Subject: Countertop popcorn machine

We supply cinemas, canteens and kiosks in North America, and we want our own countertop popcorn machine: a heated kettle in a glazed cabinet, popping corn in oil where customers can see it. We expect to sell 1,200 a year.

Customers stand in front and the attendant behind. A charge is 8 fluid ounces of corn (about 240 ml) plus oil, and should be popped in four minutes. The attendant empties the hot kettle with one bare hand, using no more than 50 N. If they let go halfway, it must stay where it is. A careless 120 N pull on the handle must not damage anything. Popped corn has to stay warm until it is served, and unpopped kernels must be easy to separate from it.

The space on the counter is 800 mm wide, 650 deep and 950 high. Two people carry the machine, so it may weigh 50 kg at most. It plugs into an ordinary 120 V, 60 Hz, 15 A outlet and may draw 12 A. Rooms reach 40 °C and the air is greasy. Whatever has to go to the sink must come off without tools. Any bulb must be a common type that the attendant can change from behind. The machine will be submitted to UL 197 and NSF/ANSI 4.

Our target is a works cost of 700 dollars, with tooling paid back within two years.

We are a catering equipment maker with cutting, punching, forming, welding, machining and assembly in house. Outside, we regularly buy forgings, castings of all kinds, injection and compression mouldings, extrusions, spinnings, deep drawings, springs, glass, wire goods, plating, enamel and powder coating.

The designer's answer:

**Where the kettle goes when it empties**

The emptying settles the layout, so I start there. A charge swells to several times the kettle's volume. The pot holds about 3 litres, so the corn pushes the lids open and most of it spills out by itself. The rest has to be tipped out.

I could drive the stirrer from below, through the pot's floor. That needs a rotating seal in oil above 200 °C, and the 1.1 kg gearmotor would swing with the kettle. I hang the stirrer from above instead. Motor, stirrer and lids stay up, and only the pot and its shell swing down.

The swing can run front to back or sideways. From the back of the hinge support to the far end of the latch's hanger is 400 mm, which fits either way inside the space allowed. Front to back, though, one of those two supports would stand between the attendant and the lids. So the kettle swings sideways, through 105 degrees, about a hinge on the customer's left. Its mouth then faces right, over open deck.

The longest swinging part, the top of the latch lever, reaches 327 mm from the hinge. With the hinge 398 mm above the deck, that leaves about 70 mm. A deeper heap must be raked aside before dumping.

A handle on the latch side would have the longest lever, but it would carry the hand down into the falling corn. I put it behind the kettle, 120 mm from the hinge axis. At its lowest the grip passes 34 mm above the shut drop panel. The grip ends 265 mm behind the kettle's axis, just inside the closed doors, and this sets the cabinet's depth at 550 mm over the posts.

**One hand, 50 newtons, and letting go**

I estimate the kettle at 3.4 kg, giving 4.9 N m about the hinge, or 5.7 with a charge. A friction brake alone would have to hold 5.7 N m. Lifting would then take (5.7 + 5.7) / 0.12 = 95 N, which is far too much. So a spring carries the weight and a small brake holds what is left.

The extension spring is 3 mm stainless wire, 22 mm across, with 37 coils. It pulls on a lug 35 mm from the hinge. At 2.8 N/mm and about 20 N of initial tension, stretched from 145 to 191 mm, it gives about 150 N. Its lever is then 32.6 mm, so it makes 4.9 N m. It passes dead centre at 79 degrees, close to where the weight's own moment vanishes.

Six disc springs load two dry, PTFE-lined washers with 1,130 N. At a friction of 0.15 and a mean radius of 9.4 mm, they hold 2 × 0.15 × 1,130 × 0.0094 = 3.2 N m. Adding about 0.6 for the bushes and 1.0 for the worst imbalance gives 4.8 N m, or 40 N at the grip.

The hinge support needs two bores in line, a stop for the arm and two faces for the brake. I make it a sand casting in A356, machined on its seats. A pattern is paid back at this volume; a die-casting die would weigh on the 700 dollars. Dry wrapped bushes carry a 15 mm pin, stepped to 12 mm.

The latch is a lever with a hook that enters a window in a 3 mm strap. The hook is undercut by 12 degrees, so load draws it in. A spring of about 30 N, 13 mm below the pivot, keeps it shut. At the knob, 75 mm above, that is 30 × 13 / 75 = 5 N.

The handle is 12 mm stainless rod, welded to the shell. The rod gets hot, so the hand holds a phenolic grip, and a 40 mm collar at the grip's front end keeps the fingers off the rod.

**Heat without scorching**

The outlet allows 12 × 120 = 1,440 W. I spend 1,100 W on the kettle, 75 on the lamp, 50 on the deck and 40 on the motor: 1,265 W, or 10.5 A. Heating the charge and boiling off its water takes roughly 150 kJ. The element gives 264 kJ in four minutes, which leaves room for losses once the pot is hot. From cold, its 0.74 kg of aluminium takes about 0.74 × 0.9 × 190 = 127 kJ more: 277 kJ, before any losses.

A bought ring element, 108 to 160 mm across, is clamped under the pot. Heat must travel sideways to the middle and the rim, so the pot is 3 mm aluminium, which conducts about ten times as well as stainless. It is hard anodised. Pot and shell are both spun: each needs only a former, where deep drawing would need dies that 2,400 machines must pay back.

The regulating thermostat opens at 210 °C and sits 3 mm inside the element's inner edge. A one-shot cut-out opens at 260 °C. A lower setting would cut in sooner, but could blow on ordinary overshoot.

The stirrer turns at 45 rpm, its blade set 0.7 mm above the floor. It hangs on the motor's cross pin by a bayonet and can rise 5 mm over a trapped kernel. The two lid halves lie on a crossbar that hooks over two screws and rests in a cradle on the strap. With the kettle down and the stirrer off, it lifts 3 mm and draws out to the rear with both lids.

**Keeping the corn, losing the kernels**

A common R40 reflector bulb warms the corn from above, beside the kettle. Under the deck, an aluminium plate of 370 × 440 mm spreads the strip heater's 50 W. To the right, 88 holes of 7 mm let kernels fall into a drawer that pulls out at the back. Two clear doors stand above a drop panel, so the attendant can open the top while the corn stays in.

**A cabinet without press tools**

At 1,200 a year I avoid stamping dies. The deck and top cover are punched on a turret, which also forms the cover's louvres, and then folded. Other sheet parts are laser cut and folded. Most are 304 stainless, for grease and daily wiping.

The deck and cover are 0.8 mm. At 1.5 mm they would add about 7.4 kg (1.34 m² × 0.7 mm), which is all that the weight limit leaves me.

The four posts are extruded 6063, 26 mm square, with glazing slots and screw ports in the section. This saves separate glass frames, and two sections serve all four corners. The 3.2 mm toughened panes slide down in soft channels. Motor, element, thermostats, lamp, switches, hinges, glass and fasteners are bought.

**Putting it together**

The deck gets its heater, then joins the base plate and posts. Wires go up the left rear post and the panes slide in. The ceiling is built up separately with switch box, drive housing, hinge support, strap, lids and stirrer. The kettle is hung on its pin, the brake set and the balance spring hooked in. With the kettle latched, the stirrer's hub is set on a feeler and welded. The ceiling goes onto the posts, followed by drop panel, lamp, doors, drawer and cover.

**What holds, and what I still owe**

The model doesn't yet include the drawbar spring I call for below: it still has the extension spring.

- **Space:** met. 714 mm wide without the cord, 576 deep over the drawer's lip and the sign, 840 high, with doors and drawer shut; the space is 800 × 650 × 950.
- **Mass:** met, 42.8 kg of 50.
- **Current:** met, 10.5 A of 12.
- **Four minutes; corn kept warm:** to be tested. From a cold pot, four minutes are missed: the buyer must say whether it may be preheated. If not, element and pot must be worked out again.
- **50 N:** to be tested. I estimate 40 N, and 43 N as the latch snaps in. Greased bronze washers would take about 67 N once they ran dry, which is why the brake has lined ones. It must stay well inside the range from 1.0 to 3.2 + (50 − 43) × 0.12 = 4.0 N m. At 1,130 N that allows a friction between 0.05 and 0.19. The load is to be set by test, dry and oily.
- **Stays where it is let go:** missed if the balance spring fails, otherwise to be tested. Oil may make the lined washers too slippery: they must hold 1.0 N m at the worst place, near the bottom of the swing, where bronze ones, even oily, would hold 2.1. If no load serves both dry and oily, the brake needs a cover against oil. With the spring broken or unhooked, the kettle will fall unless held. Before release a drawbar spring, pinned at both ends, must replace it: it still carries when a coil breaks, but its force and its room beside the drive housing have yet to be worked out.
- **120 N pull:** to be tested. At the grip's far end the rod sees 120 × 141 / 170 = 100 MPa. I estimate about 180 MPa at one corner of the hinge arm, which is close to 304's yield of about 205 MPa. If the arm bends, its 2 mm sheet must be thicker.
- **One bare hand:** to be tested. The hand pulls the latch's knob, presses the kettle down by it until the hook is below its window, and then moves to the grip. I expect nearly 100 °C on the bare rod and the lids. The rear lid must be held up while corn goes in, so its knob stands on a stainless strap of 12 × 2 mm, 80 mm behind the lid's edge. Losing 10 W/m²K to the air, the strap passes on only 1/4.4 of the lid's excess heat. In air at 50 °C that makes 50 + 50 / 4.4 = 61 °C at the knob. UL 197's temperature test must show whether the strap is long enough.
- **Kernels separated:** to be tested. Every hole lies over the drawer, but the largest kernels may not pass 7 mm; the holes must then grow.
- **No tools for washing:** met for lids, crossbar, stirrer and drawer. The kettle is wiped in place.
- **Bulb:** met. It comes out at the back, through the doorway on the customer's left and over the drop panel.
- **40 °C:** sign and doors have room to grow. Warmed by 30 K, a door gains 320 × 0.00007 × 30 = 0.7 mm towards a 5 mm gap, and the sign outgrows the steel by 0.5 mm at each end, which the 0.8 mm foam tape follows. Motor and wiring are to be tested, in greasy air too.
- **UL 197 and NSF/ANSI 4:** to be tested.
- **700 dollars and tooling:** not costed; parts, labour and tools must be priced before release. Spinning, sand casting, punching, folding and stock parts serve both.

One more trade-off: the balance spring pulls off centre and tilts the kettle slightly. The blade's far tip may stand about 2.5 mm above the floor. Most kernels are about 4 mm thick, so it should still sweep them, but the smallest must be tried. If they slip under, the hinge arm must be stiffer.

design.py (build123d, millimetres) builds the pieces and their assembly, and ends with product, the parts list, where each made piece names the folder of its shop programs. Its other words: bodies: what moves as one, the first standing still; joins: how the copies of a body hold; joints: a tree, each at 0 in the pose drawn; after: joints that move first; holds_by: the pair that keeps a setting, or hand, or load; stops: copies that meet at the end of a range; springs: their two ends; cables: drawn only; order: each copy with the way it comes from, and how far; show: about six seconds of the product at work; comes_out: pulls right out; carries: the load of its use; yearly: how many are made in a year; spec: the ratings, loads, sizes and flows of such a product. Part 1 of 3:

FILE: design.py
"""Countertop popcorn machine: a glazed cabinet with a hanging 8 oz kettle that swings down to empty."""
from math import cos, radians, sin, tan

from build123d import *


# Sheet thicknesses; every bend has an inside radius of one thickness
T_SKIN, T_FRAME, T_BRACKET, T_SEAT, T_PLATE = 0.8, 1, 1.5, 2, 3
PILOT, CLEAR3, CLEAR4, CLEAR5, CLEAR6 = 3.2, 3.4, 4.5, 5.5, 6.6  # pilot of a 4.2 tapping screw; clearance holes
CLINCH4, CLINCH5, CLEAR_STUD = 5.4, 6.4, 6  # holes for M4 and M5 clinch nuts, and for the flange of an M4 weld stud

# Cabinet
W, D = 700, 550  # over the posts
FOOT_H, DECK_Z, CEILING_Z, TOP_Z = 8, 83, 697, 840
COVER_W, COVER_D, COVER_H = W + 6, D + 6, 150
COVER_SCREW_Y, COVER_SCREW_Z, COVER_PLAY, CEILING_H = 200, 712, 0.5, 25
LOUVRE_L, LOUVRE_W, LOUVRE_H, LOUVRE_Z, LOUVRE_PITCH, LOUVRE_COUNT = 60, 10, 4, 770, (200, 30), (3, 3)  # in the rear wall
SIGN_W, SIGN_H, SIGN_T, SIGN_Z = 608, 91, 1.5, 773
TAPE_L, TAPE_W, TAPE_T, TAPE_PITCH = SIGN_W - 4, 25, 0.8, 62  # two foam strips let the sign grow on the steel
POST, POST_WALL, POST_WEB, PORT_D, PORT_BOSS, PORT_THREAD = 26, 2.5, 2, 4.2, 10, 16
FLUTE_PITCH, FLUTE_R, FLUTE_DEEP = 5, 1.6, 0.8
SLOT_LIP, SLOT_W, SLOT_DEEP = 3, 6.4, 8
POST_X, POST_Y, POST_Z = (W - POST) / 2, (D - POST) / 2, FOOT_H + T_FRAME
POST_L = CEILING_Z - POST_Z
OPEN_W, OPEN_D = W - 2 * POST, D - 2 * POST  # between the posts
SKIRT_SCREW, SIDE_SCREW_Z, REAR_SCREW_Z = 8, (22, 58), (34, 70)  # from the outer corner; heights
DUCT, DUCT_D, DUCT_Z = 6.6, 8, 50  # wire duct of the left rear post, from the post's middle
GLASS_T, GLASS_SQUEEZE, CHANNEL_WALL, UPRIGHT_DEEP, RAIL_DEEP = 3.2, 0.4, 1.4, 12, 8  # on the glass a channel is 6 wide
GLASS_IN = SLOT_LIP + SLOT_W / 2  # outer face to the middle of a pane
UPRIGHT_IN = POST - SLOT_DEEP + 0.2  # outer face to the back of an upright channel
GLAZING_H = CEILING_Z - DECK_Z - 0.4
PANE_IN, PANE_H = 21, 610  # outer face to a pane's edge; both leave 1 of room in the channels
SIEVE_X, SIEVE_Y, SIEVE_D, SIEVE_PITCH, SIEVE_COUNT = 177, 54, 7, 18.5, (8, 11)
DRAWER_W, DRAWER_L, DRAWER_H, DRAWER_Z = 160, 330, 40, 35
HEATER_X, HEATER_W, HEATER_L, HEATER_PITCH = -112, 38, 300, 275
SPREADER, SPREADER_PITCH = (370, 440), (260, 300)  # carries the heater's warmth under the deck
HEATER_Z = DECK_Z - T_SKIN - T_BRACKET
SERVICE_X, SERVICE_Z, SERVICE_OPENING, SERVICE_PITCH, SHELF_L = -230, 29, (130, 42), 150, 90  # in the rear skirt
SERVICE_SCREW_Z = SERVICE_Z + SERVICE_OPENING[1] / 2
CORD_Y, CORD_Z, CORD_HOLE, CORD_FLATS = 200, 36, 14, 12.6
BASE_BLOCK, TOP_BLOCK, BLOCK_PITCH, POLE_PITCH = (SERVICE_X, 210), (-250, 160), 52, 10  # terminal blocks
TOP_EARTH, BASE_EARTH, DECK_EARTH = (-180, 130), (-290, 90), (-170, 238)
FUSE_X, FUSE_Z = -110, 45  # in the rear skirt

# Operator's side
PANEL_TOP, PANEL_Y, PANEL_GAP, PANEL_BEAD = 314, 250, 1.5, (8, 12)
PIVOT_Y, PIVOT_Z, PIVOT_D, PIVOT_L, PIVOT_FLANGE = D / 2 - 6, DECK_Z + 18, 7, 3.5, (12, 1.2)
BUMPER_Z, BUMPER_STEM, BUMPER_SQUEEZE = 290, 4, 0.5
DOOR_T, DOOR_Z, DOOR_TOP, DOOR_GAP = 5, 318, 694, 5  # the gap lets the acrylic grow
HINGE_X, HINGE_Z, HINGE_K, HINGE_HOLE_X, HINGE_HOLE_PITCH = OPEN_W / 2 - 1, (378, 605), 6, 16, 22
KNOB_X, KNOB_Z = 30, 460
STRIKE_W, STRIKE_H, STRIKE_T, STRIKE_SQUEEZE = 30, 15, 0.8, 0.3
CATCH_X, CATCH_Y, CATCH_PITCH = 24, D / 2 - DOOR_T - STRIKE_T - 6.8, 24  # its poles meet the strike

# Under the ceiling
BOX_X, LEG_X, STEP_X, HOUSING_X, HOUSING_D = -333, -174, -112.5, 70, 140
BOX_Z, LEG_Z, HOUSING_Z = 485, 562, 611
BOX_W, BOX_H, BOX_MID = LEG_X - BOX_X, CEILING_Z - BOX_Z, (BOX_X + LEG_X) / 2
BOX_SCREW_PITCH, GROMMET_D, GROMMET_Z = (110, 110), 20, 650
SWITCH_PITCH, SWITCH_Z, SWITCH_CUT, PANEL_SCREW_Y = 42, 545, (22, 28.5), 60
HOUSING_BOLTS = [(x, y) for x in (-100, 50) for y in (-55, 55)]
MOTOR_X, MOTOR_PITCH = 13, (62, 56)
MOTOR_WINDOW, ELBOW_WINDOW = (90, 80), (54, 40)
LAMP_X, LAMP_Y, LAMP_Z, LAMP_TILT = -272, -185, 545, 6  # the middle of the lamp's face; aimed off the side pane
LAMP_D, LAMP_L, HOLDER_L, HOLDER_PITCH = 125, 178, 14, 26  # the holder's length behind the cap
LAMP_HOLE, LAMP_HOLE_X = 48, LAMP_X - (CEILING_Z - LAMP_Z) * tan(radians(LAMP_TILT))  # in the ceiling
LAMP = Location((LAMP_X, LAMP_Y, LAMP_Z), (0, -LAMP_TILT, 0))
HOLDER = LAMP * Location((0, 0, LAMP_L + HOLDER_L))

# Kettle
KETTLE_X, SHELL_Z, RIM_Z = 28, 417, 531
SHELL_R, SHELL_H, SHELL_CORNER, SHELL_T = 124, 89, 25, 1
DOUBLER_H, DOUBLER_ARC, DOUBLER_PLACES = 50, 48, [(180, 468), (0, 474), (116, 474)]  # angle round the kettle, height
POT_R, POT_CORNER, POT_T, RIM_R, FLARE = 110, 20, 3, 133, 0.5  # thick aluminium spreads the heat; the flare widens 1 in 2
ELEMENT_R, ELEMENT_BORE_R, ELEMENT_T = 80, 54, 7
CLAMP_STUD_R, SPACER_L, CLAMP_SPRING_H = 86, 25, 0.6  # near the corners, where both bottoms are stiff
THERMOSTAT_Y, THERMOSTAT_PITCH = 43, 24  # close to the element, to sense it early
CLAMP_Z = SHELL_Z + SHELL_T + SPACER_L + CLAMP_SPRING_H
POT_Z = CLAMP_Z + T_PLATE + ELEMENT_T
KETTLE_EARTH = (-91, -22)
LEAD_Z, LEAD_X, LEAD_TOP, LEAD_ANGLE, GLAND_HOLE, GLAND_SEAL_T = 453, -120, 665, 148, 16.5, 2.2  # the lead loops behind the elbow
HANDLE_D, HANDLE_ANGLE, HANDLE_TOP, HANDLE_Z, HANDLE_BEND_R, HANDLE_THREAD = 12, 108, 499, 446, 24, 14  # behind the kettle
HANDLE_AT = Vector(SHELL_R + HANDLE_D / 2, 0).rotate(Axis.Z, HANDLE_ANGLE)
GRIP_Y, GRIP_D, GRIP_L, GRIP_SOCKET, GRIP_BORE, GRIP_NECK = 175, 25, 90, 30, 9, 68  # out of the pour; it swings above the drop panel
GRIP_COLLAR = (40, 5)  # diameter and thickness; ahead of the grip, it keeps fingers off the hot rod
HANDLE_L = GRIP_Y + GRIP_SOCKET - HANDLE_AT.Y

# The kettle's hinge, its brake and its latch
TIP_X, TIP_Z, TIP_ANGLE = -127, 481, 105
TIP_BODY_D, TIP_BODY_L = 15, 41.5  # the pin, ahead of its step
TIP_D, TIP_JOURNAL, TIP_L, TIP_M, TIP_RELIEF = 12, 30, 49, 10, (7.7, 4)  # behind the step; the journal guides the loose discs
BUSH_WALL, FRONT_BUSH_L, REAR_BUSH_L = 1, 8, 6  # the pin runs in two bushes; the rear one lies below the brake's faces
ARM_FLAT, WASHER_FLAT, KEY_PLAY = (6.2, 33), (5.2, 18), 0.1  # the pin's flats: from the axis, long
FRICTION_D, FRICTION_T, BOSS_H, DISC_H, DISCS, THICK_WASHER_T = 24, 1.5, 1, 1.9, 6, 6
ELBOW_X, ELBOW_W, ELBOW_WALL, ELBOW_FLANGE, ELBOW_DRAFT = -141, 50, 6, 10, 1.5
ELBOW_PITCH = 34
ARM_W, ARM_DROP = ELBOW_W - 2 * (ELBOW_WALL + BOSS_H + FRICTION_T), 26
LATCH_X, LATCH_Z, LATCH_D, LATCH_ANGLE, LEVER_T, EAR_GAP, EAR_TOP = 169, 492, 5, 10, 8, 9, 13
EAR_W, PIN_PLAY = EAR_GAP + 2 * T_BRACKET, 0.05
STRAP_X, STRAP_Z, STRAP_W, STRAP_BOLTS = 167, LATCH_Z + EAR_TOP, 30, (183, 215)  # the strap's end stops the kettle going up; the hot rim swings clear of it
HOOK_Z, HOOK_WINDOW, HOOK_L, HOOK_PLAY, HOOK_UNDERCUT = 537, (18, 20), 6, 0.4, 12
LATCH_KNOB, LEVER_BACK = (9, 75), -11.6  # from the latch pin
SPRING_DROP, SPRING_D, SPRING_WIRE, SPRING_FREE, SPRING_POCKET = 13, 6, 0.9, 20.5, 6.4  # 30 N when shut
SPRING_X = KETTLE_X + SHELL_R + T_BRACKET
SPRING_L = LATCH_X - SPRING_X

# The kettle's counterbalance: a spring behind the elbow pulls on a short crank, which passes its dead centre with the kettle's weight
BALANCE_X, BALANCE_Y, BALANCE_Z, BALANCE_CRANK = -162, 85, 662, 35  # the upper eye; the lower one, from the hinge
BALANCE_D, BALANCE_WIRE, BALANCE_COILS, BALANCE_FREE = 22, 3, 37, 145  # 150 N when latched
EYE_D, EYE_R, ANCHOR_H, ANCHOR_WEB, LUG_H, LUG_ANGLE, LUG_FOOT = 6, 8, 40, 15, 28, 130, 14
LOW_EYE, TOP_EYE = Vector(TIP_X + BALANCE_CRANK, BALANCE_Y, TIP_Z), Vector(BALANCE_X, BALANCE_Y, BALANCE_Z)
EYE_PLAY = (TOP_EYE - LOW_EYE).normalized() * (EYE_D - BALANCE_WIRE) / 2  # each hook lies against its eye's near side
LOW_HOOK, TOP_HOOK = LOW_EYE + EYE_PLAY, TOP_EYE - EYE_PLAY
BALANCE_L = (TOP_HOOK - LOW_HOOK).length

# Lids and stirrer
BAR_Z, BAR_W, BAR_TOP, BAR_SCREWS = RIM_Z + 0.5, 69, 606, [(-24, 574), (24, 597)]  # (y, z) of the screws
BAR_LIFT, BAR_PLAY, BAR_SHOULDER, TONGUE_Y, TONGUE_W = 3, 0.25, (8, 2), 23, 10  # the crossbar unhooks
LID_HINGE_X, LID_HINGE_Y, LID_HINGE_W, LID_HINGE_L, LID_HINGE_K = 80, 22, 25, 40, 3.6
LID_Z, LID_KNOB = BAR_Z + T_BRACKET + T_SKIN, (-80, 186)  # the knob, from the kettle's axis
STEM_W, STEM_L, STEM_END = 12, 128, 8  # the knob's stem; its end, behind the knob's middle
BLADE_D, BLADE_GAP, BLADE_STRAIGHT, BLADE_BEND, BLADE_BEND_R, BLADE_TIP = 6, 0.7, 40, 35, 50, 18
BLADE_Z = POT_Z + POT_T + BLADE_GAP + BLADE_D / 2
HUB_Z, HUB_D, HUB_L, HUB_BORE_L = BLADE_Z + 1, 22, 26, 17  # the weld stays clear of the pot
SHAFT_D, SHAFT_L, SHAFT_Z, CROSS_PIN_Z, CROSS_PIN_D, CROSS_PIN_L = 12, 113, 473, 576, 2.5, 14
SOCKET_D, SOCKET_L, SPIGOT_D, SPIGOT_L, BAYONET_W, FLOAT = 8, 25, 11.9, 19, 3, 5
BAYONET_TOP = CROSS_PIN_Z - SHAFT_Z - (BAYONET_W - CROSS_PIN_D) / 2  # the middles of the seat's two ends
BAYONET_LOW = BAYONET_TOP - FLOAT + BAYONET_W - CROSS_PIN_D

UP, DOWN, FRONT, REAR, LEFT, RIGHT = (0, 0, 0), (180, 0, 0), (90, 0, 0), (-90, 0, 0), (0, -90, 0), (0, 90, 0)
ON, UNDER = (Align.CENTER, Align.CENTER, Align.MIN), (Align.CENTER, Align.CENTER, Align.MAX)
SIDES = (-1, 1)
CORNERS = [(sx, sy) for sy in SIDES for sx in SIDES]


def grid(x, y, pitch):
    """Four places round (x, y)."""
    return [(x + sx * pitch[0] / 2, y + sy * pitch[1] / 2) for sx, sy in CORNERS]


def wall(path, t, radius):
    """The section of a sheet t thick whose middle follows path."""
    with BuildSketch() as section:
        with BuildLine():
            FilletPolyline(*path, radius=radius)
        trace(line_width=t)
    return section.sketch


def bent(path, t, width, plane=Plane.XZ):
    """A strip, bent at each corner of path."""
    with BuildPart() as strip:
        with BuildSketch(plane):
            add(wall(path, t, 1.5 * t))
        extrude(amount=width / 2, both=True)
    return strip.part


def u_path(width, height, t):
    """The middle line of a U that has these outside sizes."""
    x = (width - t) / 2
    return [(-x, height), (-x, t / 2), (x, t / 2), (x, height)]


def pan(w, d, h, t):
    """A tray on z = 0 whose walls close at the corners, above a square relief."""
    with BuildPart() as tray:
        add(bent(u_path(w, h, t), t, d - 4 * t))
        add(bent(u_path(d, h, t), t, w - 4 * t, Plane.YZ))
        with BuildSketch(Plane.XY.offset(3.5 * t)):
            with GridLocations(0, d - t, 1, 2):
                Rectangle(w, t)
            with GridLocations(w - t, 0, 2, 1):
                Rectangle(t, d - 2 * t - 0.4)
        extrude(amount=h - 3.5 * t)
    return tray.part


def turned(*profile):
    """A solid of revolution about z, from (radius, z) corners."""
    with BuildPart() as body:
        with BuildSketch(Plane.XZ):
            Polygon(*profile, align=None)
        revolve(axis=Axis.Z)
    return body.part


def holes(d, places, way=UP, depth=None):
    """Cuts holes in the piece that is being built."""
    with Locations(*[Location(place, way) for place in places]):
        Hole(d / 2, depth)


def keyed_hole(d, flat, plane, depth):
    """Cuts a D-shaped hole for the hinge pin in the piece that is being built."""
    with BuildSketch() as hole:
        Circle(d / 2 + KEY_PLAY)
        split(bisect_by=Plane.YZ.offset(flat + KEY_PLAY), keep=Keep.BOTTOM)
    extrude(plane * hole.sketch, depth, mode=Mode.SUBTRACT)


# ---- Cabinet

SPREADER_STUDS = grid(0, 0, SPREADER_PITCH) + [(0, s * HEATER_PITCH / 2) for s in SIDES]


def post_section(rear):
    """A left post seen from above, its outer corner at -x, -y. A rear post has one glazing slot, a front post two."""
    e, low = POST / 2, (Align.MIN, Align.MIN)
    slot_floor, web = e - SLOT_DEEP, -e + SLOT_LIP + SLOT_W
    with BuildSketch() as voids:
        with Locations((POST_WALL - e, POST_WALL - e)):
            Rectangle(*[slot_floor - POST_WEB + e - POST_WALL] * 2, align=low)
            if rear:
                Rectangle(POST - POST_WALL - POST_WEB, web + e - POST_WALL, align=low)
        with Locations((web + POST_WEB, web + POST_WEB)):
            Rectangle(*[e - web - 2 * POST_WEB] * 2, align=low)
        Circle(PORT_BOSS / 2, mode=Mode.SUBTRACT)
        fillet(vertices(), 0.5)
    with BuildSketch() as section:
        RectangleRounded(POST, POST, 0.8)
        add(voids.sketch, mode=Mode.SUBTRACT)
        Circle(PORT_D / 2, mode=Mode.SUBTRACT)
        for turn in (0,) if rear else (0, 1):
            with Locations(Rotation(180 * turn, 0, -90 * turn)):
                with Locations((SLOT_LIP - e, slot_floor)):
                    Rectangle(SLOT_W, SLOT_DEEP, align=low, mode=Mode.SUBTRACT)
                with Locations((FLUTE_DEEP - FLUTE_R - e, 0)), GridLocations(0, FLUTE_PITCH, 1, 4):
                    Circle(FLUTE_R, mode=Mode.SUBTRACT)
    return section.sketch


def post_holes(sx, sy):
    """The cross holes of the post at corner (sx, sy): place, drilling direction, diameter."""
    e, c = POST / 2, POST / 2 - SKIRT_SCREW
    cross = [((sx * e, sy * c, z - POST_Z), (-sx, 0, 0), PILOT) for z in SIDE_SCREW_Z]
    if sy > 0:
        cross += [((sx * c, e, z - POST_Z), (0, -1, 0), PILOT) for z in REAR_SCREW_Z]
        cross += [((sx * (HINGE_X + HINGE_HOLE_X - POST_X), e, z + s * HINGE_HOLE_PITCH / 2 - POST_Z), (0, -1, 0), PILOT)
                  for z in HINGE_Z for s in SIDES]
        cross += [((-sx * e, PIVOT_Y - POST_Y, z - POST_Z), (sx, 0, 0), d) for z, d in ((PIVOT_Z, PILOT), (BUMPER_Z, BUMPER_STEM))]
    if (sx, sy) == (-1, 1):
        cross += [((e, -DUCT, DUCT_Z - POST_Z), (-1, 0, 0), DUCT_D)]
    return cross


def make_post(sx, sy):
    with BuildPart() as post:
        with BuildSketch(Plane((0, 0, 0), x_dir=(-sx, 0, 0), z_dir=(0, 0, sx * sy))):
            add(post_section(sy > 0))
        extrude(amount=POST_L, dir=(0, 0, 1))
        holes(5, [(0, 0, 0), (0, 0, POST_L)], depth=PORT_THREAD)  # M5 in the screw port
        for place, way, d in post_holes(sx, sy):
            with Locations(Plane(place, z_dir=way)):
                Hole(d / 2, POST_WALL + 0.5)
    return post.part


def make_base_plate():
    t, w, d = T_FRAME, W - 9, D - 9
    with BuildPart() as plate:
        Box(w - 4 * t, d - 4 * t, t, align=ON)
        add(bent(u_path(w, 16, t), t, OPEN_D - 2))
        add(bent(u_path(d, 16, t), t, OPEN_W - 2, Plane.YZ))
        holes(CLEAR5, grid(0, 0, (2 * POST_X, 2 * POST_Y)))
        holes(4, [BASE_EARTH])  # clinch stud
    return plate.part


def make_deck():
    """The front skirt's ends stand in the posts' slots; the other skirts lap the posts."""
    t, h = T_SKIN, DECK_Z - FOOT_H
    side, front, rear = (W + t) / 2, -D / 2 + SLOT_LIP + 0.2 + t / 2, (D + t) / 2
    with BuildPart() as deck:
        add(bent([(-side, -h), (-side, -t / 2), (side, -t / 2), (side, -h)], t, OPEN_D - 0.6))
        add(bent([(front, -h), (front, -t / 2), (rear, -t / 2), (rear, -h)], t, OPEN_W - 0.6, Plane.YZ))
        with BuildSketch(Plane.XY.offset(-h)):
            with GridLocations(2 * side, 0, 2, 1):
                Rectangle(t, D - 4)
            with Locations((0, front)):
                Rectangle(OPEN_W + 2 * SLOT_DEEP - 2, t)
            with Locations((0, rear)):
                Rectangle(W - 4, t)
        extrude(amount=h - 3.5 * t)
        with BuildSketch():
            with Locations((SIEVE_X, SIEVE_Y)), GridLocations(SIEVE_PITCH, SIEVE_PITCH, *SIEVE_COUNT):
                Circle(SIEVE_D / 2)
        extrude(amount=-t, mode=Mode.SUBTRACT)
        with Locations((SIEVE_X, rear, DRAWER_Z - 1 - DECK_Z)):  # drawer opening
            Box(DRAWER_W + 3, 2 * t, DRAWER_H + 2.5, align=ON, mode=Mode.SUBTRACT)
        with Locations((SERVICE_X, rear, SERVICE_Z - 1 - DECK_Z)):
            Box(SERVICE_OPENING[0], 2 * t, SERVICE_OPENING[1], align=ON, mode=Mode.SUBTRACT)
        holes(CLEAR4, [(SERVICE_X + s * SERVICE_PITCH / 2, rear, SERVICE_SCREW_Z - DECK_Z) for s in SIDES], REAR, t)
        with BuildSketch(Plane((-side, CORD_Y, CORD_Z - DECK_Z), x_dir=(0, 1, 0), z_dir=(1, 0, 0)),
                         Plane((FUSE_X, rear, FUSE_Z - DECK_Z), x_dir=(0, 0, 1), z_dir=(0, 1, 0))):
            Circle(CORD_HOLE / 2)  # the flats keep cord bush and fuse holder from turning
            Rectangle(CORD_FLATS, CORD_HOLE + 1, mode=Mode.INTERSECT)
        extrude(amount=t, both=True, mode=Mode.SUBTRACT)
        holes(CLEAR4, [(0, s * (D / 2 - SKIRT_SCREW), z - DECK_Z) for s in SIDES for z in SIDE_SCREW_Z], RIGHT)
        holes(CLEAR4, [(s * (W / 2 - SKIRT_SCREW), rear, z - DECK_Z) for s in SIDES for z in REAR_SCREW_Z], REAR, t)
    return deck.part


def make_drawer_guide():
    t, h = T_SKIN, DECK_Z - T_SKIN - DRAWER_Z
    x, end = DRAWER_W / 2 + 1 + t / 2, -(DRAWER_L + t) / 2
    hat = [(-x - 14, h - t / 2), (-x, h - t / 2), (-x, -t / 2), (x, -t / 2), (x, h - t / 2), (x + 14, h - t / 2)]
    with BuildPart() as guide:
        with Locations((0, -1, 0)):
            add(bent(hat, t, DRAWER_L - 2 * t - 2))
        add(bent([(0, -t / 2), (end, -t / 2), (end, h - 2)], t, 2 * x - 3 * t, Plane.YZ))  # the drawer's stop
    return guide.part


def make_heat_spreader():
    with BuildPart() as spreader:
        with BuildSketch():
            RectangleRounded(*SPREADER, 6)
        extrude(amount=T_BRACKET)
        holes(CLEAR_STUD, SPREADER_STUDS)
    return spreader.part

def make_service_panel():
    """Draws out of the rear skirt with the terminal block on its shelf."""
    t, (w, h) = T_FRAME, SERVICE_OPENING
    with BuildPart() as panel:
        add(bent([(-SHELF_L, t / 2), (t / 2, t / 2), (t / 2, h)], t, w - 4, Plane.YZ))
        with BuildSketch(Plane.XZ), Locations((0, 3.5 * t)):
            RectangleRounded(SERVICE_PITCH + 18, h + 2, 3, align=(Align.CENTER, Align.MIN))
        extrude(amount=-t)
        holes(CLEAR4, [(s * SERVICE_PITCH / 2, 0, SERVICE_SCREW_Z - SERVICE_Z) for s in SIDES], REAR)
        holes(4, [(s * BLOCK_PITCH / 2, BASE_BLOCK[1] - D / 2 - T_SKIN) for s in SIDES])  # clinch studs
    return panel.part

def make_drawer():
    """Its corners and their reliefs are welded oil-tight"""
    t, y, top = T_SKIN, (DRAWER_L - T_SKIN) / 2, DRAWER_H - T_SKIN / 2
    with BuildPart() as drawer:
        add(pan(DRAWER_W, DRAWER_L, DRAWER_H - 4 * t, t))
        add(bent([(y, DRAWER_H / 2), (y, top), (y + 20, top), (y + 20, top - 10)], t, DRAWER_W - 4 * t, Plane.YZ))
    return drawer.part


def make_channel(length, deep):
    """Soft glazing channel along x, its back on z = 0. Spread by the glass, it slides in a post's slot with 0.4 of play."""
    groove = GLASS_T - GLASS_SQUEEZE
    with BuildPart() as channel:
        with BuildSketch(Plane.YZ):
            Rectangle(groove + 2 * CHANNEL_WALL, deep, align=(Align.CENTER, Align.MIN))
            fillet(vertices(), 0.6)
            with Locations((0, CHANNEL_WALL)):
                Rectangle(groove, deep, align=(Align.CENTER, Align.MIN), mode=Mode.SUBTRACT)
        extrude(amount=length / 2, both=True)
    return channel.part


def make_upright_channel():
    return make_channel(GLAZING_H, UPRIGHT_DEEP)


def make_rail_channel(side):
    return make_channel(side - 2 * (UPRIGHT_IN + UPRIGHT_DEEP), RAIL_DEEP)


def windows():
    """The motor's cooling air rises through one and returns through the other, over the elbow's screws."""
    for x, size in ((MOTOR_X, MOTOR_WINDOW), (ELBOW_X, ELBOW_WINDOW)):
        with Locations((x, 0)):
            Box(*size, 10, mode=Mode.SUBTRACT)


def ceiling_holes():
    """The holes that ceiling and beam share."""
    holes(CLEAR5, HOUSING_BOLTS)
    holes(CLEAR6, [(x, 0) for x in STRAP_BOLTS])
    holes(CLEAR4, [*grid(BOX_MID, 0, BOX_SCREW_PITCH), (BOX_MID, PANEL_SCREW_Y)])
    holes(GROMMET_D + 8, [(BOX_MID, 0)])
    windows()


def make_ceiling():
    with BuildPart() as ceiling:
        add(pan(COVER_W - 2 * (T_SKIN + COVER_PLAY), COVER_D - 2 * (T_SKIN + COVER_PLAY), CEILING_H, T_FRAME))
        ceiling_holes()
        holes(CLEAR5, grid(0, 0, (2 * POST_X, 2 * POST_Y)))
        holes(DUCT_D, [(DUCT - POST_X, POST_Y - DUCT)])
        holes(LAMP_HOLE, [(LAMP_HOLE_X, LAMP_Y)])
        holes(4, [TOP_EARTH, *[(TOP_BLOCK[0] + s * BLOCK_PITCH / 2, TOP_BLOCK[1]) for s in SIDES]])  # clinch studs
        holes(2.2, [(a * CATCH_X + b * CATCH_PITCH / 2, CATCH_Y) for a, b in CORNERS])
        holes(CLINCH4, [(0, s * COVER_SCREW_Y, COVER_SCREW_Z - CEILING_Z) for s in SIDES], RIGHT)
    return ceiling.part


def make_ceiling_beam():
    with BuildPart() as beam:
        add(bent(u_path(HOUSING_D + 10, 25, T_BRACKET), T_BRACKET, W - 4, Plane.YZ))
        ceiling_holes()
    return beam.part


def louvre():
    """The outside of a louvre's hood, on z = 0 and open toward -y."""
    with BuildPart() as hood:
        with BuildSketch(Plane.YZ):
            Polygon((-LOUVRE_W / 2, 0), (LOUVRE_W / 2, 0), (-LOUVRE_W / 2, LOUVRE_H), align=None)
        extrude(amount=LOUVRE_L / 2, both=True)
        with BuildSketch(Plane.XZ):
            Trapezoid(LOUVRE_L, LOUVRE_H, 45, align=(Align.CENTER, Align.MIN))
        extrude(amount=LOUVRE_W, both=True, mode=Mode.INTERSECT)
    return hood.part


def make_top_cover():
    t, hood = T_SKIN, louvre()
    with BuildPart() as cover:
        add(pan(COVER_W, COVER_D, COVER_H, t), rotation=DOWN)
        with Locations((0, (COVER_D - t) / 2, CEILING_Z + 1 - TOP_Z)):  # the doors pass under the rear wall
            Box(COVER_W, t + 0.2, 20, align=UNDER, mode=Mode.SUBTRACT)
        holes(CLEAR4, [(0, s * COVER_SCREW_Y, COVER_SCREW_Z - TOP_Z) for s in SIDES], RIGHT)
        rear_wall = Plane((0, COVER_D / 2, LOUVRE_Z - TOP_Z), x_dir=(-1, 0, 0), z_dir=(0, 1, 0))
        with Locations(rear_wall), GridLocations(*LOUVRE_PITCH, *LOUVRE_COUNT):  # open downward, so that spills stay out
            add(hood)
            with Locations((0, 0, -t)):
                add(hood, mode=Mode.SUBTRACT)
    return cover.part


def make_cover_rest():
    """One leg is welded inside the cover; the other stands on the ceiling pan's rim."""
    t, leg, h = T_FRAME, 15, 20
    return bent([(t / 2, leg), (t / 2, t / 2), (leg, t / 2)], t, h, Plane.XY.offset(h / 2))


def make_sign():
    with BuildPart() as sign:
        with BuildSketch():
            RectangleRounded(SIGN_W, SIGN_H, 3)
        extrude(amount=SIGN_T)
    return sign.part


def make_drop_panel():
    """About its pivots. It stands on the flange under its bead, and opens until the heels meet the rear skirt."""
    t, w = T_BRACKET, OPEN_W - 2 * PANEL_GAP
    y, low, top = PANEL_Y - PIVOT_Y, DECK_Z - PIVOT_Z, PANEL_TOP - PIVOT_Z
    heel, toe, foot = D / 2 + T_SKIN - PIVOT_Y, y - PANEL_BEAD[0], low + PANEL_BEAD[1]
    with BuildPart() as panel:
        add(bent([(-4, low + t / 2), (toe, low + t / 2), (y + t / 2, foot), (y + t / 2, top - t / 2), (2, top - t / 2)], t, w - 4 * t, Plane.YZ))
        add(bent([(a, b + y) for a, b in u_path(w, 10, t)], t, top - foot - 4 * t, Plane.XY.offset((top + foot) / 2)))
        with BuildSketch(*[Plane.YZ.offset(s * (w - t) / 2) for s in SIDES]):  # side flanges
            Polygon((y + 5, foot + 2 * t), (-8, low + 2 * t), (-2, low + 2 * t), (10, -6), (10, heel), (36, heel), (36, heel + 14), (5, 70),
                    (5, top - 2 * t), (y + 5, top - 2 * t), align=None)
            fillet(vertices().group_by(Axis.X)[-1], 6)
        extrude(amount=t / 2, both=True)
        holes(PIVOT_D + 0.3, [(0, 0, 0)], RIGHT)
    return panel.part


def make_pivot_bush():
    d, t = PIVOT_FLANGE
    return turned((CLEAR4 / 2, 0), (d / 2, 0), (d / 2, t), (PIVOT_D / 2, t), (PIVOT_D / 2, PIVOT_L), (CLEAR4 / 2, PIVOT_L))


def make_door():
    """The right door, about its hinge line; turned over, it is the left one."""
    with BuildPart() as door:
        with BuildSketch(Plane.XZ):
            with Locations((-1, DOOR_Z)):
                RectangleRounded(HINGE_X - 1 - DOOR_GAP / 2, DOOR_TOP - DOOR_Z, 3, align=(Align.MAX, Align.MIN))
        extrude(amount=DOOR_T / 2, both=True)
        holes(5, [(-HINGE_HOLE_X, 0, z + s * HINGE_HOLE_PITCH / 2) for z in HINGE_Z for s in SIDES], REAR)
        holes(CLEAR5, [(KNOB_X - HINGE_X, 0, KNOB_Z)], REAR)
    return door.part


# ---- Housings under the ceiling

def make_switch_box():
    """A deep tray whose floor faces the customer."""
    with BuildPart() as box:
        with Locations(Location((0, -HOUSING_D / 2, -BOX_H / 2), REAR)):
            add(pan(BOX_W, BOX_H, HOUSING_D, T_FRAME))
        holes(CLINCH4, grid(0, 0, BOX_SCREW_PITCH), depth=2)
        holes(GROMMET_D, [(0, 0, 0)], depth=2)
        holes(GROMMET_D, [(BOX_W / 2, 0, GROMMET_Z - CEILING_Z)], RIGHT, 2)
        holes(CLEAR4, [(s * BOX_SCREW_PITCH[0] / 2, PANEL_SCREW_Y, -BOX_H) for s in SIDES], depth=2)
        holes(CLEAR4, [(0, PANEL_SCREW_Y, 0)], depth=2)
    return box.part


def make_switch_panel():
    t, w, h = T_FRAME, BOX_W - 2 * (T_FRAME + COVER_PLAY), BOX_H - 2 * T_FRAME
    y, mid = PANEL_SCREW_Y - HOUSING_D / 2, t + h / 2 - BOX_H
    with BuildPart() as panel:
        add(bent([(a, -b) for a, b in u_path(w, 18, t)], t, h - 4 * t, Plane.XY.offset(mid)))
        add(bent([(-t / 2, mid + h / 2 - 2 * t), (-t / 2, mid - (h - t) / 2), (-18, mid - (h - t) / 2)], t, w - 4 * t, Plane.YZ))
        add(bent([(-t / 2, -20), (-t / 2, -1.5 * t), (-18, -1.5 * t)], t, 60, Plane.YZ))  # the top tab is screwed from the header
        with Locations(*[(i * SWITCH_PITCH, 0, SWITCH_Z - CEILING_Z) for i in (-1, 0, 1)]):
            Box(SWITCH_CUT[0], 4, SWITCH_CUT[1], mode=Mode.SUBTRACT)
        holes(CLINCH4, [(s * BOX_SCREW_PITCH[0] / 2, y, -BOX_H) for s in SIDES], depth=3)
        holes(CLINCH4, [(0, y, 0)], depth=3)
    return panel.part


def make_drive_housing():
    t, length = T_BRACKET, HOUSING_X - LEG_X
    with BuildPart() as housing:
        add(bent([(a, -b) for a, b in u_path(HOUSING_D, CEILING_Z - LEG_Z, t)], t, length, Plane.YZ.offset(LEG_X + length / 2)))
        with Locations((STEP_X, 0, HOUSING_Z - CEILING_Z)):
            Box(length, 2 * HOUSING_D, 100, align=(Align.MIN, Align.CENTER, Align.MAX), mode=Mode.SUBTRACT)
        windows()
        holes(CLINCH5, HOUSING_BOLTS)
        holes(GLAND_HOLE, [(LEAD_X, HOUSING_D / 2, LEAD_TOP - CEILING_Z)], REAR, 2 * t)
    return housing.part


def make_housing_floor():
    t, leg, top = T_SEAT, LEG_Z - HOUSING_Z, CEILING_Z - HOUSING_Z - 2 * T_BRACKET
    lip, step, end = LEG_X + t, STEP_X - t / 2, HOUSING_X - t / 2
    path = [(lip, leg + 20), (lip, leg + t / 2), (step, leg + t / 2), (step, t / 2), (end, t / 2), (end, top)]
    with BuildPart() as floor:
        add(bent(path, t, HOUSING_D - 2 * T_BRACKET))  # the lip stiffens the elbow's seat
        holes(CLEAR4, grid(MOTOR_X, 0, MOTOR_PITCH))
        holes(SOCKET_D + 2, [(KETTLE_X, 0)])
        holes(CLEAR6, [(ELBOW_X + s * ELBOW_PITCH / 2, 0) for s in SIDES])
        holes(CLINCH5, [(step, y, z - HOUSING_Z) for y, z in BAR_SCREWS], RIGHT, t)
    return floor.part


def make_lamp_bracket():
    """About the holder's seat, in the cabinet's directions."""
    t, a = T_BRACKET, radians(LAMP_TILT)
    foot = CEILING_Z + T_FRAME + t / 2 - HOLDER.position.Z
    left, right = [(x * cos(a) - t / 2 * sin(a), x * sin(a) + t / 2 * cos(a)) for x in (-20, 36)]
    with BuildPart() as bracket:
        add(bent([left, right, (right[0], foot), (right[0] + 22, foot)], t, 44))
        holes(CLEAR4, [(0, s * HOLDER_PITCH / 2, 0) for s in SIDES], (0, -LAMP_TILT, 0), 2 * t)
        holes(12, [(0, 0, 0)], (0, -LAMP_TILT, 0), 2 * t)
    return bracket.part


# ---- The kettle's support, about its hinge pin

def elbow_outside(stock=0):
    """The casting without its hollow; stock is left on the seat."""
    top = LEG_Z - TIP_Z + 2
    with BuildPart() as body:
        with BuildSketch(Plane.XZ):
            Polygon((13, -25), (13, top + stock), (-47, top + stock), (-47, 49), (-35.5, 20), (-35.5, -25), align=None)
            fillet(vertices().group_by(Axis.Y)[0].sort_by(Axis.X)[0], 34)
            fillet(vertices().filter_by_position(Axis.Y, 15, 55), 15)
            fillet(vertices().group_by(Axis.Y)[0].sort_by(Axis.X)[-1], 3)
        extrude(amount=ELBOW_W / 2, taper=ELBOW_DRAFT)
        fillet(faces().sort_by(Axis.Y)[0].edges().filter_by_position(Axis.Z, -30, top - 5), 2)
        mirror(about=Plane.XZ)
        if not stock:
            split(bisect_by=Plane.XY.offset(LEG_Z - TIP_Z), keep=Keep.BOTTOM)
    return body.part


def elbow_hollow():
    """Open to the kettle and downward; the back wall's foot stops the hinge arm."""
    top = LEG_Z - TIP_Z - ELBOW_FLANGE
    with BuildPart() as hollow:
        with BuildSketch(Plane.XZ):
            Polygon((-41, top), (-41, 50), (-29, 19), (-23, 8), (-23, 0.4), (-50, 0.4), (-50, -42), (35, -42), (35, top), align=None)
            fillet(vertices(), 3)
        extrude(amount=ELBOW_W / 2 - ELBOW_WALL, taper=ELBOW_DRAFT)
        fillet(faces().sort_by(Axis.Y)[0].edges(), 2)
        mirror(about=Plane.XZ)
    return hollow.part


def elbow_boss(stock=0):
    """On the rear wall; the friction washers lie on its two machined faces."""
    with BuildPart() as boss:
        with Locations((0, (ELBOW_W - ELBOW_WALL) / 2, 0)):
            Cylinder(FRICTION_D / 2, ELBOW_WALL + 2 * (BOSS_H + stock), rotation=REAR)
    return boss.part


def make_elbow():
    top, x = LEG_Z - TIP_Z, ELBOW_X - TIP_X
    outside, hollow, boss = elbow_outside(), elbow_hollow(), elbow_boss()
    with BuildPart() as elbow:
        add(outside)
        add(hollow, mode=Mode.SUBTRACT)
        add(boss)
        holes(TIP_D + 2 * BUSH_WALL, [(0, 0, 0)], FRONT)  # H7 seats for the bushes
        holes(TIP_BODY_D + 2 * BUSH_WALL, [(0, -ELBOW_W / 2, 0)], FRONT, 10)
        holes(6, [(x + s * ELBOW_PITCH / 2, 0, top) for s in SIDES], depth=ELBOW_FLANGE + 2)  # M6
    return elbow.part


def make_hinge_pin():
    """Its step lies on z = 0 and bears on the arm's rear cheek; the tip is threaded M10, up to a relief. Flats key it to arm and hinge washer."""
    body, journal, major = (TIP_BODY_D - PIN_PLAY) / 2, (TIP_D - PIN_PLAY) / 2, TIP_M / 2
    neck, thread_end = TIP_RELIEF[0] / 2, -TIP_JOURNAL - TIP_RELIEF[1]
    with BuildPart() as pin:
        add(turned((0, TIP_BODY_L), (body - 0.5, TIP_BODY_L), (body, TIP_BODY_L - 0.5), (body, 0), (journal, 0), (journal, 0.5 - TIP_JOURNAL),
                   (journal - 0.5, -TIP_JOURNAL), (neck, -TIP_JOURNAL), (neck, thread_end), (major, thread_end),
                   (major, 1 - TIP_L), (major - 1, -TIP_L), (0, -TIP_L)))
        for (flat, length), start in ((ARM_FLAT, 0), (WASHER_FLAT, -TIP_JOURNAL)):
            with Locations((flat, 0, start)):
                Box(TIP_D, TIP_BODY_D, length, align=(Align.MIN, Align.CENTER, Align.MIN), mode=Mode.SUBTRACT)
    return pin.part


def make_hinge_washer():
    """Turns with the pin, so that the brake can't unwind the nut."""
    with BuildPart() as washer:
        Cylinder(FRICTION_D / 2 + 1, T_PLATE, align=ON)
        keyed_hole(TIP_D, WASHER_FLAT[0], Plane.XY, T_PLATE)
    return washer.part


def latch_pin_profile():
    """The head lies above z = 0; the groove takes a DIN 6799 clip 4."""
    r, head, z = (LATCH_D - PIN_PLAY) / 2, LATCH_D / 2 + 2, -EAR_W - 0.3
    return [(0, 2), (head - 0.5, 2), (head, 1.5), (head, 0), (r, 0), (r, z), (2, z), (2, z - 0.75),
            (r, z - 0.75), (r, z - 2.2), (r - 0.5, z - 2.7), (0, z - 2.7)]


def make_latch_pin():
    return turned(*latch_pin_profile())


def make_hinge_arm():
    t, axis = T_SEAT, KETTLE_X - TIP_X
    heel, end, cheek_end, r = 7, axis - SHELL_R + 0.7, axis - SHELL_R + 1.2, FRICTION_D / 2 + 1
    with BuildPart() as arm:
        add(bent([(a, b - ARM_DROP) for a, b in u_path(ARM_W, 3 * t, t)], t, end - heel, Plane.YZ.offset((end + heel) / 2)))
        with BuildSketch(*[Plane.XZ.offset(s * (ARM_W - t) / 2) for s in SIDES]):
            Polygon((heel, 3 * t - ARM_DROP), (cheek_end, 3 * t - ARM_DROP), (cheek_end, 2), (heel, r), (-r, r), (-r, -10), align=None)
            fillet(vertices().group_by(Axis.X)[0], r - 1)
        extrude(amount=t / 2, both=True)
        holes(2 * SHELL_R, [(axis, 0)])  # bottom and cheeks fit the shell, and are welded all round
        holes(TIP_D, [(0, 0, 0)], FRONT)
        keyed_hole(TIP_BODY_D, ARM_FLAT[0], Plane.XZ, ARM_W)
    return arm.part


def make_spring_anchor():
    """An angle, about its eye; the edge of its web is welded to the drive housing's rear wall."""
    path = [(ANCHOR_WEB, HOUSING_D / 2 - BALANCE_Y), (ANCHOR_WEB, 0), (-EYE_R, 0)]
    with BuildPart() as anchor:
        add(bent(path, T_PLATE, ANCHOR_H, Plane.XY.offset(ANCHOR_H / 2 - EYE_R)))
        fillet(edges().filter_by(Axis.Y).group_by(Axis.X)[0], EYE_R)
        holes(EYE_D, [(0, 0, 0)], FRONT)
    return anchor.part


def make_spring_lug():
    """About the kettle's axis, level with the hinge. Its foot is welded on the shell, and its eye is the spring's crank."""
    t, a, eye, top = T_PLATE, radians(LUG_ANGLE), LOW_EYE.X - KETTLE_X, LUG_H - EYE_R
    knee, toe = (SHELL_R + t / 2 - BALANCE_Y * sin(a)) / cos(a), Vector(SHELL_R + t / 2, -LUG_FOOT).rotate(Axis.Z, LUG_ANGLE)
    with BuildPart() as lug:
        add(bent([(eye - EYE_R, BALANCE_Y), (knee, BALANCE_Y), (toe.X, toe.Y)], t, LUG_H, Plane.XY.offset(LUG_H / 2 - EYE_R)))
        with BuildSketch(Plane.XZ):
            Polygon((eye - EYE_R, -EYE_R), (0, -EYE_R), (0, top), (knee - 2 * t, top), (eye - EYE_R, EYE_R - 3), align=None)
            fillet(vertices().group_by(Axis.X)[0], EYE_R - 1)
        extrude(amount=-SHELL_R, mode=Mode.INTERSECT)
        holes(EYE_D, [(eye, BALANCE_Y, 0)], FRONT)
    return lug.part


def make_balance_spring():
    """An extension spring, from hook to hook; the hooks pass through the eyes of lug and anchor"""
    return make_washer(BALANCE_D - 2 * BALANCE_WIRE, BALANCE_D, BALANCE_L)


def make_hanger_strap():
    t = T_PLATE
    with BuildPart() as strap:
        add(bent([(STRAP_BOLTS[1] + 11 - STRAP_X, -t / 2), (t / 2, -t / 2), (t / 2, STRAP_Z - CEILING_Z)], t, STRAP_W))
        with BuildSketch(Plane.YZ):  # a cradle for the crossbar's tongue
            with Locations((TONGUE_Y, BAR_Z + BAR_LIFT - 0.5 - CEILING_Z)):
                RectangleRounded(TONGUE_W + 12, 12, 2, align=(Align.CENTER, Align.MAX))
            with Locations((TONGUE_Y, BAR_Z - CEILING_Z)):
                Rectangle(TONGUE_W + 2 * BAR_PLAY, BAR_LIFT, align=(Align.CENTER, Align.MIN), mode=Mode.SUBTRACT)
        extrude(amount=t)
        with BuildSketch(Plane.YZ):
            with Locations((0, HOOK_Z - CEILING_Z)):
                Rectangle(*HOOK_WINDOW, align=(Align.CENTER, Align.MIN))
        extrude(amount=t, mode=Mode.SUBTRACT)
        holes(CLEAR6, [(x - STRAP_X, 0) for x in STRAP_BOLTS])
    return strap.part

# ---- Latch, about its pin

def make_latch_ear():
    t, back = T_BRACKET, KETTLE_X + SHELL_R - LATCH_X
    with BuildPart() as ear:
        add(bent([(b + back, a) for a, b in u_path(EAR_W, 13 - back, t)], t, EAR_TOP + 30, Plane.XY.offset(EAR_TOP / 2 - 15)))
        with BuildSketch(Plane.XZ):
            Polygon((-10, -30), (13, -30), (13, -6), align=None)
        extrude(amount=EAR_GAP, both=True, mode=Mode.SUBTRACT)
        holes(LATCH_D, [(0, 0, 0)], FRONT)
    return ear.part


def lever_outline():
    """The nose stops the lever shut, the tail stops it open. The hook has a ramp on top, and is undercut: weight draws it in."""
    hook, nose, edge = HOOK_Z + HOOK_PLAY - LATCH_Z, 0.4 - SPRING_L, 1.5
    tip, root = edge - HOOK_L, hook + HOOK_L * tan(radians(HOOK_UNDERCUT))
    with BuildSketch() as outline:
        Polygon((LEVER_BACK, -21), (-2, -21), (12, -7), (12, 60), (15, 64), (15, 89), (3, 99), (3, 66), (tip, hook + 1.5), (tip, hook),
                (edge, root), (edge, 11), (nose, 11), (nose, 7), (LEVER_BACK, 4), align=None)
        fillet(vertices().filter_by_position(Axis.Y, 80, 100), 1.5)
    return outline.sketch

def make_latch_lever():
    with BuildPart() as lever:
        with BuildSketch(Plane.XZ):
            add(lever_outline())
        extrude(amount=LEVER_T / 2, both=True)
        holes(LATCH_D, [(0, 0, 0)], FRONT)
        holes(5, [(LATCH_KNOB[0], 0, LATCH_KNOB[1])], FRONT)  # M5
        holes(SPRING_POCKET, [(LEVER_BACK, 0, -SPRING_DROP)], LEFT, -LEVER_BACK)
    return lever.part


def make_latch_spring():
    r = SPRING_D / 2
    return turned((r - SPRING_WIRE, 0), (r, 0), (r, SPRING_L), (r - SPRING_WIRE, SPRING_L))


# ---- Kettle

POT_H = RIM_Z - POT_Z - 0.7  # to the middle of the rim's edge
POT_PATH = [(0, POT_T / 2), (POT_R - POT_T / 2, POT_T / 2), (POT_R - POT_T / 2, POT_H - (RIM_R - POT_R) / FLARE), (RIM_R - POT_T / 2, POT_H)]
SHELL_PATH = [(0, SHELL_T / 2), (SHELL_R - SHELL_T / 2, SHELL_T / 2), (SHELL_R - SHELL_T / 2, SHELL_H)]
CLAMP_STUDS = [(sx * CLAMP_STUD_R * cos(radians(45)), sy * CLAMP_STUD_R * sin(radians(45))) for sx, sy in CORNERS]
LEAD_WAY = Vector(1, 0).rotate(Axis.Z, LEAD_ANGLE)
LEAD_ENTRY = Plane(LEAD_WAY * SHELL_R + (0, 0, LEAD_Z - SHELL_Z), x_dir=(0, 0, 1), z_dir=LEAD_WAY)


def make_pot():
    with BuildPart() as pot:
        with BuildSketch(Plane.XZ):
            add(wall(POT_PATH, POT_T, POT_CORNER - POT_T / 2))
        revolve(axis=Axis.Z)
    return pot.part


def make_shell():
    with BuildPart() as shell:
        with BuildSketch(Plane.XZ):
            add(wall(SHELL_PATH, SHELL_T, SHELL_CORNER - SHELL_T / 2))
        revolve(axis=Axis.Z)
        holes(CLEAR6, CLAMP_STUDS, depth=2)
        holes(CLEAR5, [KETTLE_EARTH], depth=2)
        with Locations(LEAD_ENTRY):
            Hole(GLAND_HOLE / 2, 3)
    return shell.part


def make_doubler():
    """Backs the shell behind hinge arm, latch ear, handle and spring lug; about the kettle's axis, its middle at -x."""
    with BuildPart() as doubler:
        with BuildSketch(Plane.XZ.rotated((0, 0, 180 - DOUBLER_ARC / 2))):
            with Locations((SHELL_R - SHELL_T - T_PLATE / 2, 0)):
                Rectangle(T_PLATE, DOUBLER_H)
        revolve(axis=Axis.Z, revolution_arc=DOUBLER_ARC)
    return doubler.part


def make_handle():
    """Its upright leg is welded along the shell; the other reaches toward the operator."""
    with BuildPart() as handle:
        with BuildLine(Plane.YZ):
            FilletPolyline((0, HANDLE_TOP - HANDLE_Z), (0, 0), (HANDLE_L, 0), radius=HANDLE_BEND_R)
        with BuildSketch(Plane.XY.offset(HANDLE_TOP - HANDLE_Z)):
            Circle(HANDLE_D / 2)
        sweep()
        holes(5, [(0, HANDLE_L, 0)], REAR, HANDLE_THREAD)  # M5
    return handle.part


def make_grip():
    """Its collar lies below z = 0, toward the kettle."""
    r, collar, t = GRIP_D / 2, GRIP_COLLAR[0] / 2, GRIP_COLLAR[1]
    with BuildPart() as grip:
        add(turned((0, -t), (collar - 1, -t), (collar, 1 - t), (collar, -1), (collar - 1, 0), (r, 0), (r, GRIP_L - 2), (r - 2, GRIP_L), (0, GRIP_L)))
        holes(HANDLE_D + 0.1, [(0, 0, -t)], DOWN, GRIP_SOCKET + t)
        with Locations((0, 0, GRIP_L)):
            CounterBoreHole(CLEAR5 / 2, GRIP_BORE / 2, GRIP_L - GRIP_NECK)
    return grip.part


def gasket_profile():
    """Sits on the shell's rim at z = 0; the pot's flare squeezes it by a fifth."""
    bore, cone = SHELL_R - SHELL_T, RIM_R - 0.1 - FLARE * (RIM_Z - SHELL_Z - SHELL_H)
    return [(bore - 3, -5), (bore, -5), (bore, 0), (SHELL_R + 0.6, 0), (SHELL_R + 0.6, 5), (cone + 5 * FLARE, 5),
            (bore - 3, (bore - 3 - cone) / FLARE)]


def make_gasket():
    return turned(*gasket_profile())


def make_clamp_plate():
    with BuildPart() as plate:
        with BuildSketch():
            Circle(CLAMP_STUD_R + 9)
            Circle(ELEMENT_BORE_R + 2, mode=Mode.SUBTRACT)
            with Locations((-ELEMENT_BORE_R, 0)):
                RectangleRounded(48, 44, 6, mode=Mode.SUBTRACT)  # for the element's terminals
        extrude(amount=T_PLATE)
        holes(CLEAR6, CLAMP_STUDS)
    return plate.part


# ---- Lids and stirrer, which stay up when the kettle swings down, and come off by hand for washing

def make_crossbar():
    """Hooks over two shoulder screws, and its tongue lies in the strap's cradle: lifted, it draws out to the rear."""
    t, left, right = T_BRACKET, STEP_X - KETTLE_X + BAR_PLAY + T_BRACKET / 2, STRAP_X - KETTLE_X - BAR_PLAY
    slot, lengthwise = BAR_SHOULDER[0] + 2 * BAR_PLAY, (Align.MIN, Align.CENTER)
    with BuildPart() as bar:
        with BuildSketch():
            Circle(RIM_R)
            Rectangle(2 * RIM_R + 2, BAR_W, mode=Mode.INTERSECT)
            Rectangle(right, 2 * TONGUE_Y, align=lengthwise)  # backs the strap against the hook
            with Locations((0, TONGUE_Y)):
                Rectangle(right + 2 * T_PLATE, TONGUE_W, align=lengthwise)
        extrude(amount=t)
        add(bent([(0, t / 2), (left, t / 2), (left, BAR_TOP - BAR_Z)], t, BAR_W))
        holes(SHAFT_D + 3, [(0, 0)])
        with BuildSketch(Plane.YZ.offset(left)):
            with Locations(*[(y, z - BAR_Z - BAR_PLAY - BAR_LIFT / 2) for y, z in BAR_SCREWS]):
                SlotCenterToCenter(BAR_LIFT, slot, rotation=90)
                with Locations((0, -BAR_LIFT / 2)):
                    Rectangle(BAR_W, slot, align=(Align.MAX, Align.CENTER))
            with Locations((BAR_W / 6, BAR_TOP - BAR_Z)):  # the upper hook is no longer than the lower
                Rectangle(BAR_W, 12, align=(Align.MAX, Align.MAX))
        extrude(amount=t, both=True, mode=Mode.SUBTRACT)
    return bar.part


def make_lid():
    """A lid half on the +y side."""
    with BuildPart() as lid:
        with BuildSketch():
            Circle(RIM_R)
            with Locations((0, LID_HINGE_Y + LID_HINGE_K / 2 + 0.7)):
                Rectangle(3 * RIM_R, 2 * RIM_R, align=(Align.CENTER, Align.MIN), mode=Mode.INTERSECT)
            fillet(vertices().group_by(Axis.Y)[0], 3)
        extrude(amount=T_SKIN)
    return lid.part


def make_knob_stem():
    """A strap, about the knob; its front end is welded on the rear lid, and little heat gets along it."""
    with BuildPart() as stem:
        with BuildSketch():
            with Locations((0, STEM_END - STEM_L / 2)):
                RectangleRounded(STEM_W, STEM_L, 5)
        extrude(amount=T_SEAT)
        holes(CLEAR5, [(0, 0)])
    return stem.part


def make_stirrer_shaft():
    """Hangs on the motor's cross pin by a bayonet, in whose seat it can rise over a kernel. The drive presses the pin to the seat's closed side."""
    with BuildPart() as shaft:
        Cylinder(SHAFT_D / 2, SHAFT_L, align=ON)
        chamfer(edges().filter_by(GeomType.CIRCLE), 0.5)
        holes(SOCKET_D, [(0, 0, SHAFT_L)], depth=SOCKET_L)
        with BuildSketch(Plane.YZ.offset(1)):  # the seat and the way round
            SlotCenterPoint((0, (BAYONET_TOP + BAYONET_LOW) / 2), (0, BAYONET_LOW), BAYONET_W)
            SlotCenterPoint((SHAFT_D, BAYONET_LOW), (0, BAYONET_LOW), BAYONET_W)
        extrude(amount=SHAFT_D, mode=Mode.SUBTRACT)
        with BuildSketch(Plane.XZ):  # the way in
            SlotCenterPoint((0, SHAFT_L), (0, BAYONET_LOW), BAYONET_W)
        extrude(amount=-SHAFT_D, mode=Mode.SUBTRACT)
        with BuildSketch():  # the spigot for the hub
            Circle(SHAFT_D)
            Circle(SPIGOT_D / 2, mode=Mode.SUBTRACT)
        extrude(amount=SPIGOT_L, mode=Mode.SUBTRACT)
    return shaft.part


def make_blade_hub():
    """Slides 2.5 up or down the shaft, to set the blade over the pot's bottom, and is then welded all round."""
    with BuildPart() as hub:
        Cylinder(HUB_D / 2, HUB_L, align=ON)
        chamfer(edges().filter_by(GeomType.CIRCLE), 0.5)
        holes(SHAFT_D, [(0, 0, HUB_L)], depth=HUB_BORE_L)
        holes(BLADE_D, [(0, 0, BLADE_Z - HUB_Z)], RIGHT)  # the blade's seat
    return hub.part


def make_stirrer_blade():
    with BuildPart() as blade:
        with BuildLine():
            Line((0, 0), (BLADE_STRAIGHT, 0))
            arc = JernArc((BLADE_STRAIGHT, 0), (1, 0), BLADE_BEND_R, BLADE_BEND)
            PolarLine(arc @ 1, BLADE_TIP, BLADE_BEND)
        with BuildSketch(Plane.YZ):
            Circle(BLADE_D / 2)
        half = sweep()
        add(half, rotation=(0, 0, 180))
    return blade.part


# ---- Bought parts

def make_screw(d, length, tapping=False):
    """ISO 7045 pan head screw, or a pan head tapping screw."""
    r, k = {2.9: (2.75, 2.4), 4: (4, 3.1), 4.2: (4, 3.5), 5: (4.75, 3.7), 6: (6, 4.6)}[d]
    point, tip = (0.8 * d, 0.1 * d) if tapping else (0.12 * d, 0.38 * d)
    with BuildPart() as screw:
        Cylinder(r, k, align=ON)
        fillet(edges().sort_by(Axis.Z)[-1], 0.5 * k)
        add(turned((0, 0), (0, -length), (tip, -length), (d / 2, point - length), (d / 2, 0)))
        with Locations((0, 0, k)), PolarLocations(0, 2, angular_range=180):
            Box(d, 0.2 * d, k, mode=Mode.SUBTRACT)
    return screw.part


def make_cap_screw(length):
    """ISO 4762 M5."""
    with BuildPart() as screw:
        add(turned((0, -length), (2.5, -length), (2.5, 0), (4.25, 0), (4.25, 5), (0, 5)))
        with BuildSketch(Plane.XY.offset(5)):
            RegularPolygon(2, 6, major_radius=False)
        extrude(amount=-2.5, mode=Mode.SUBTRACT)
    return screw.part
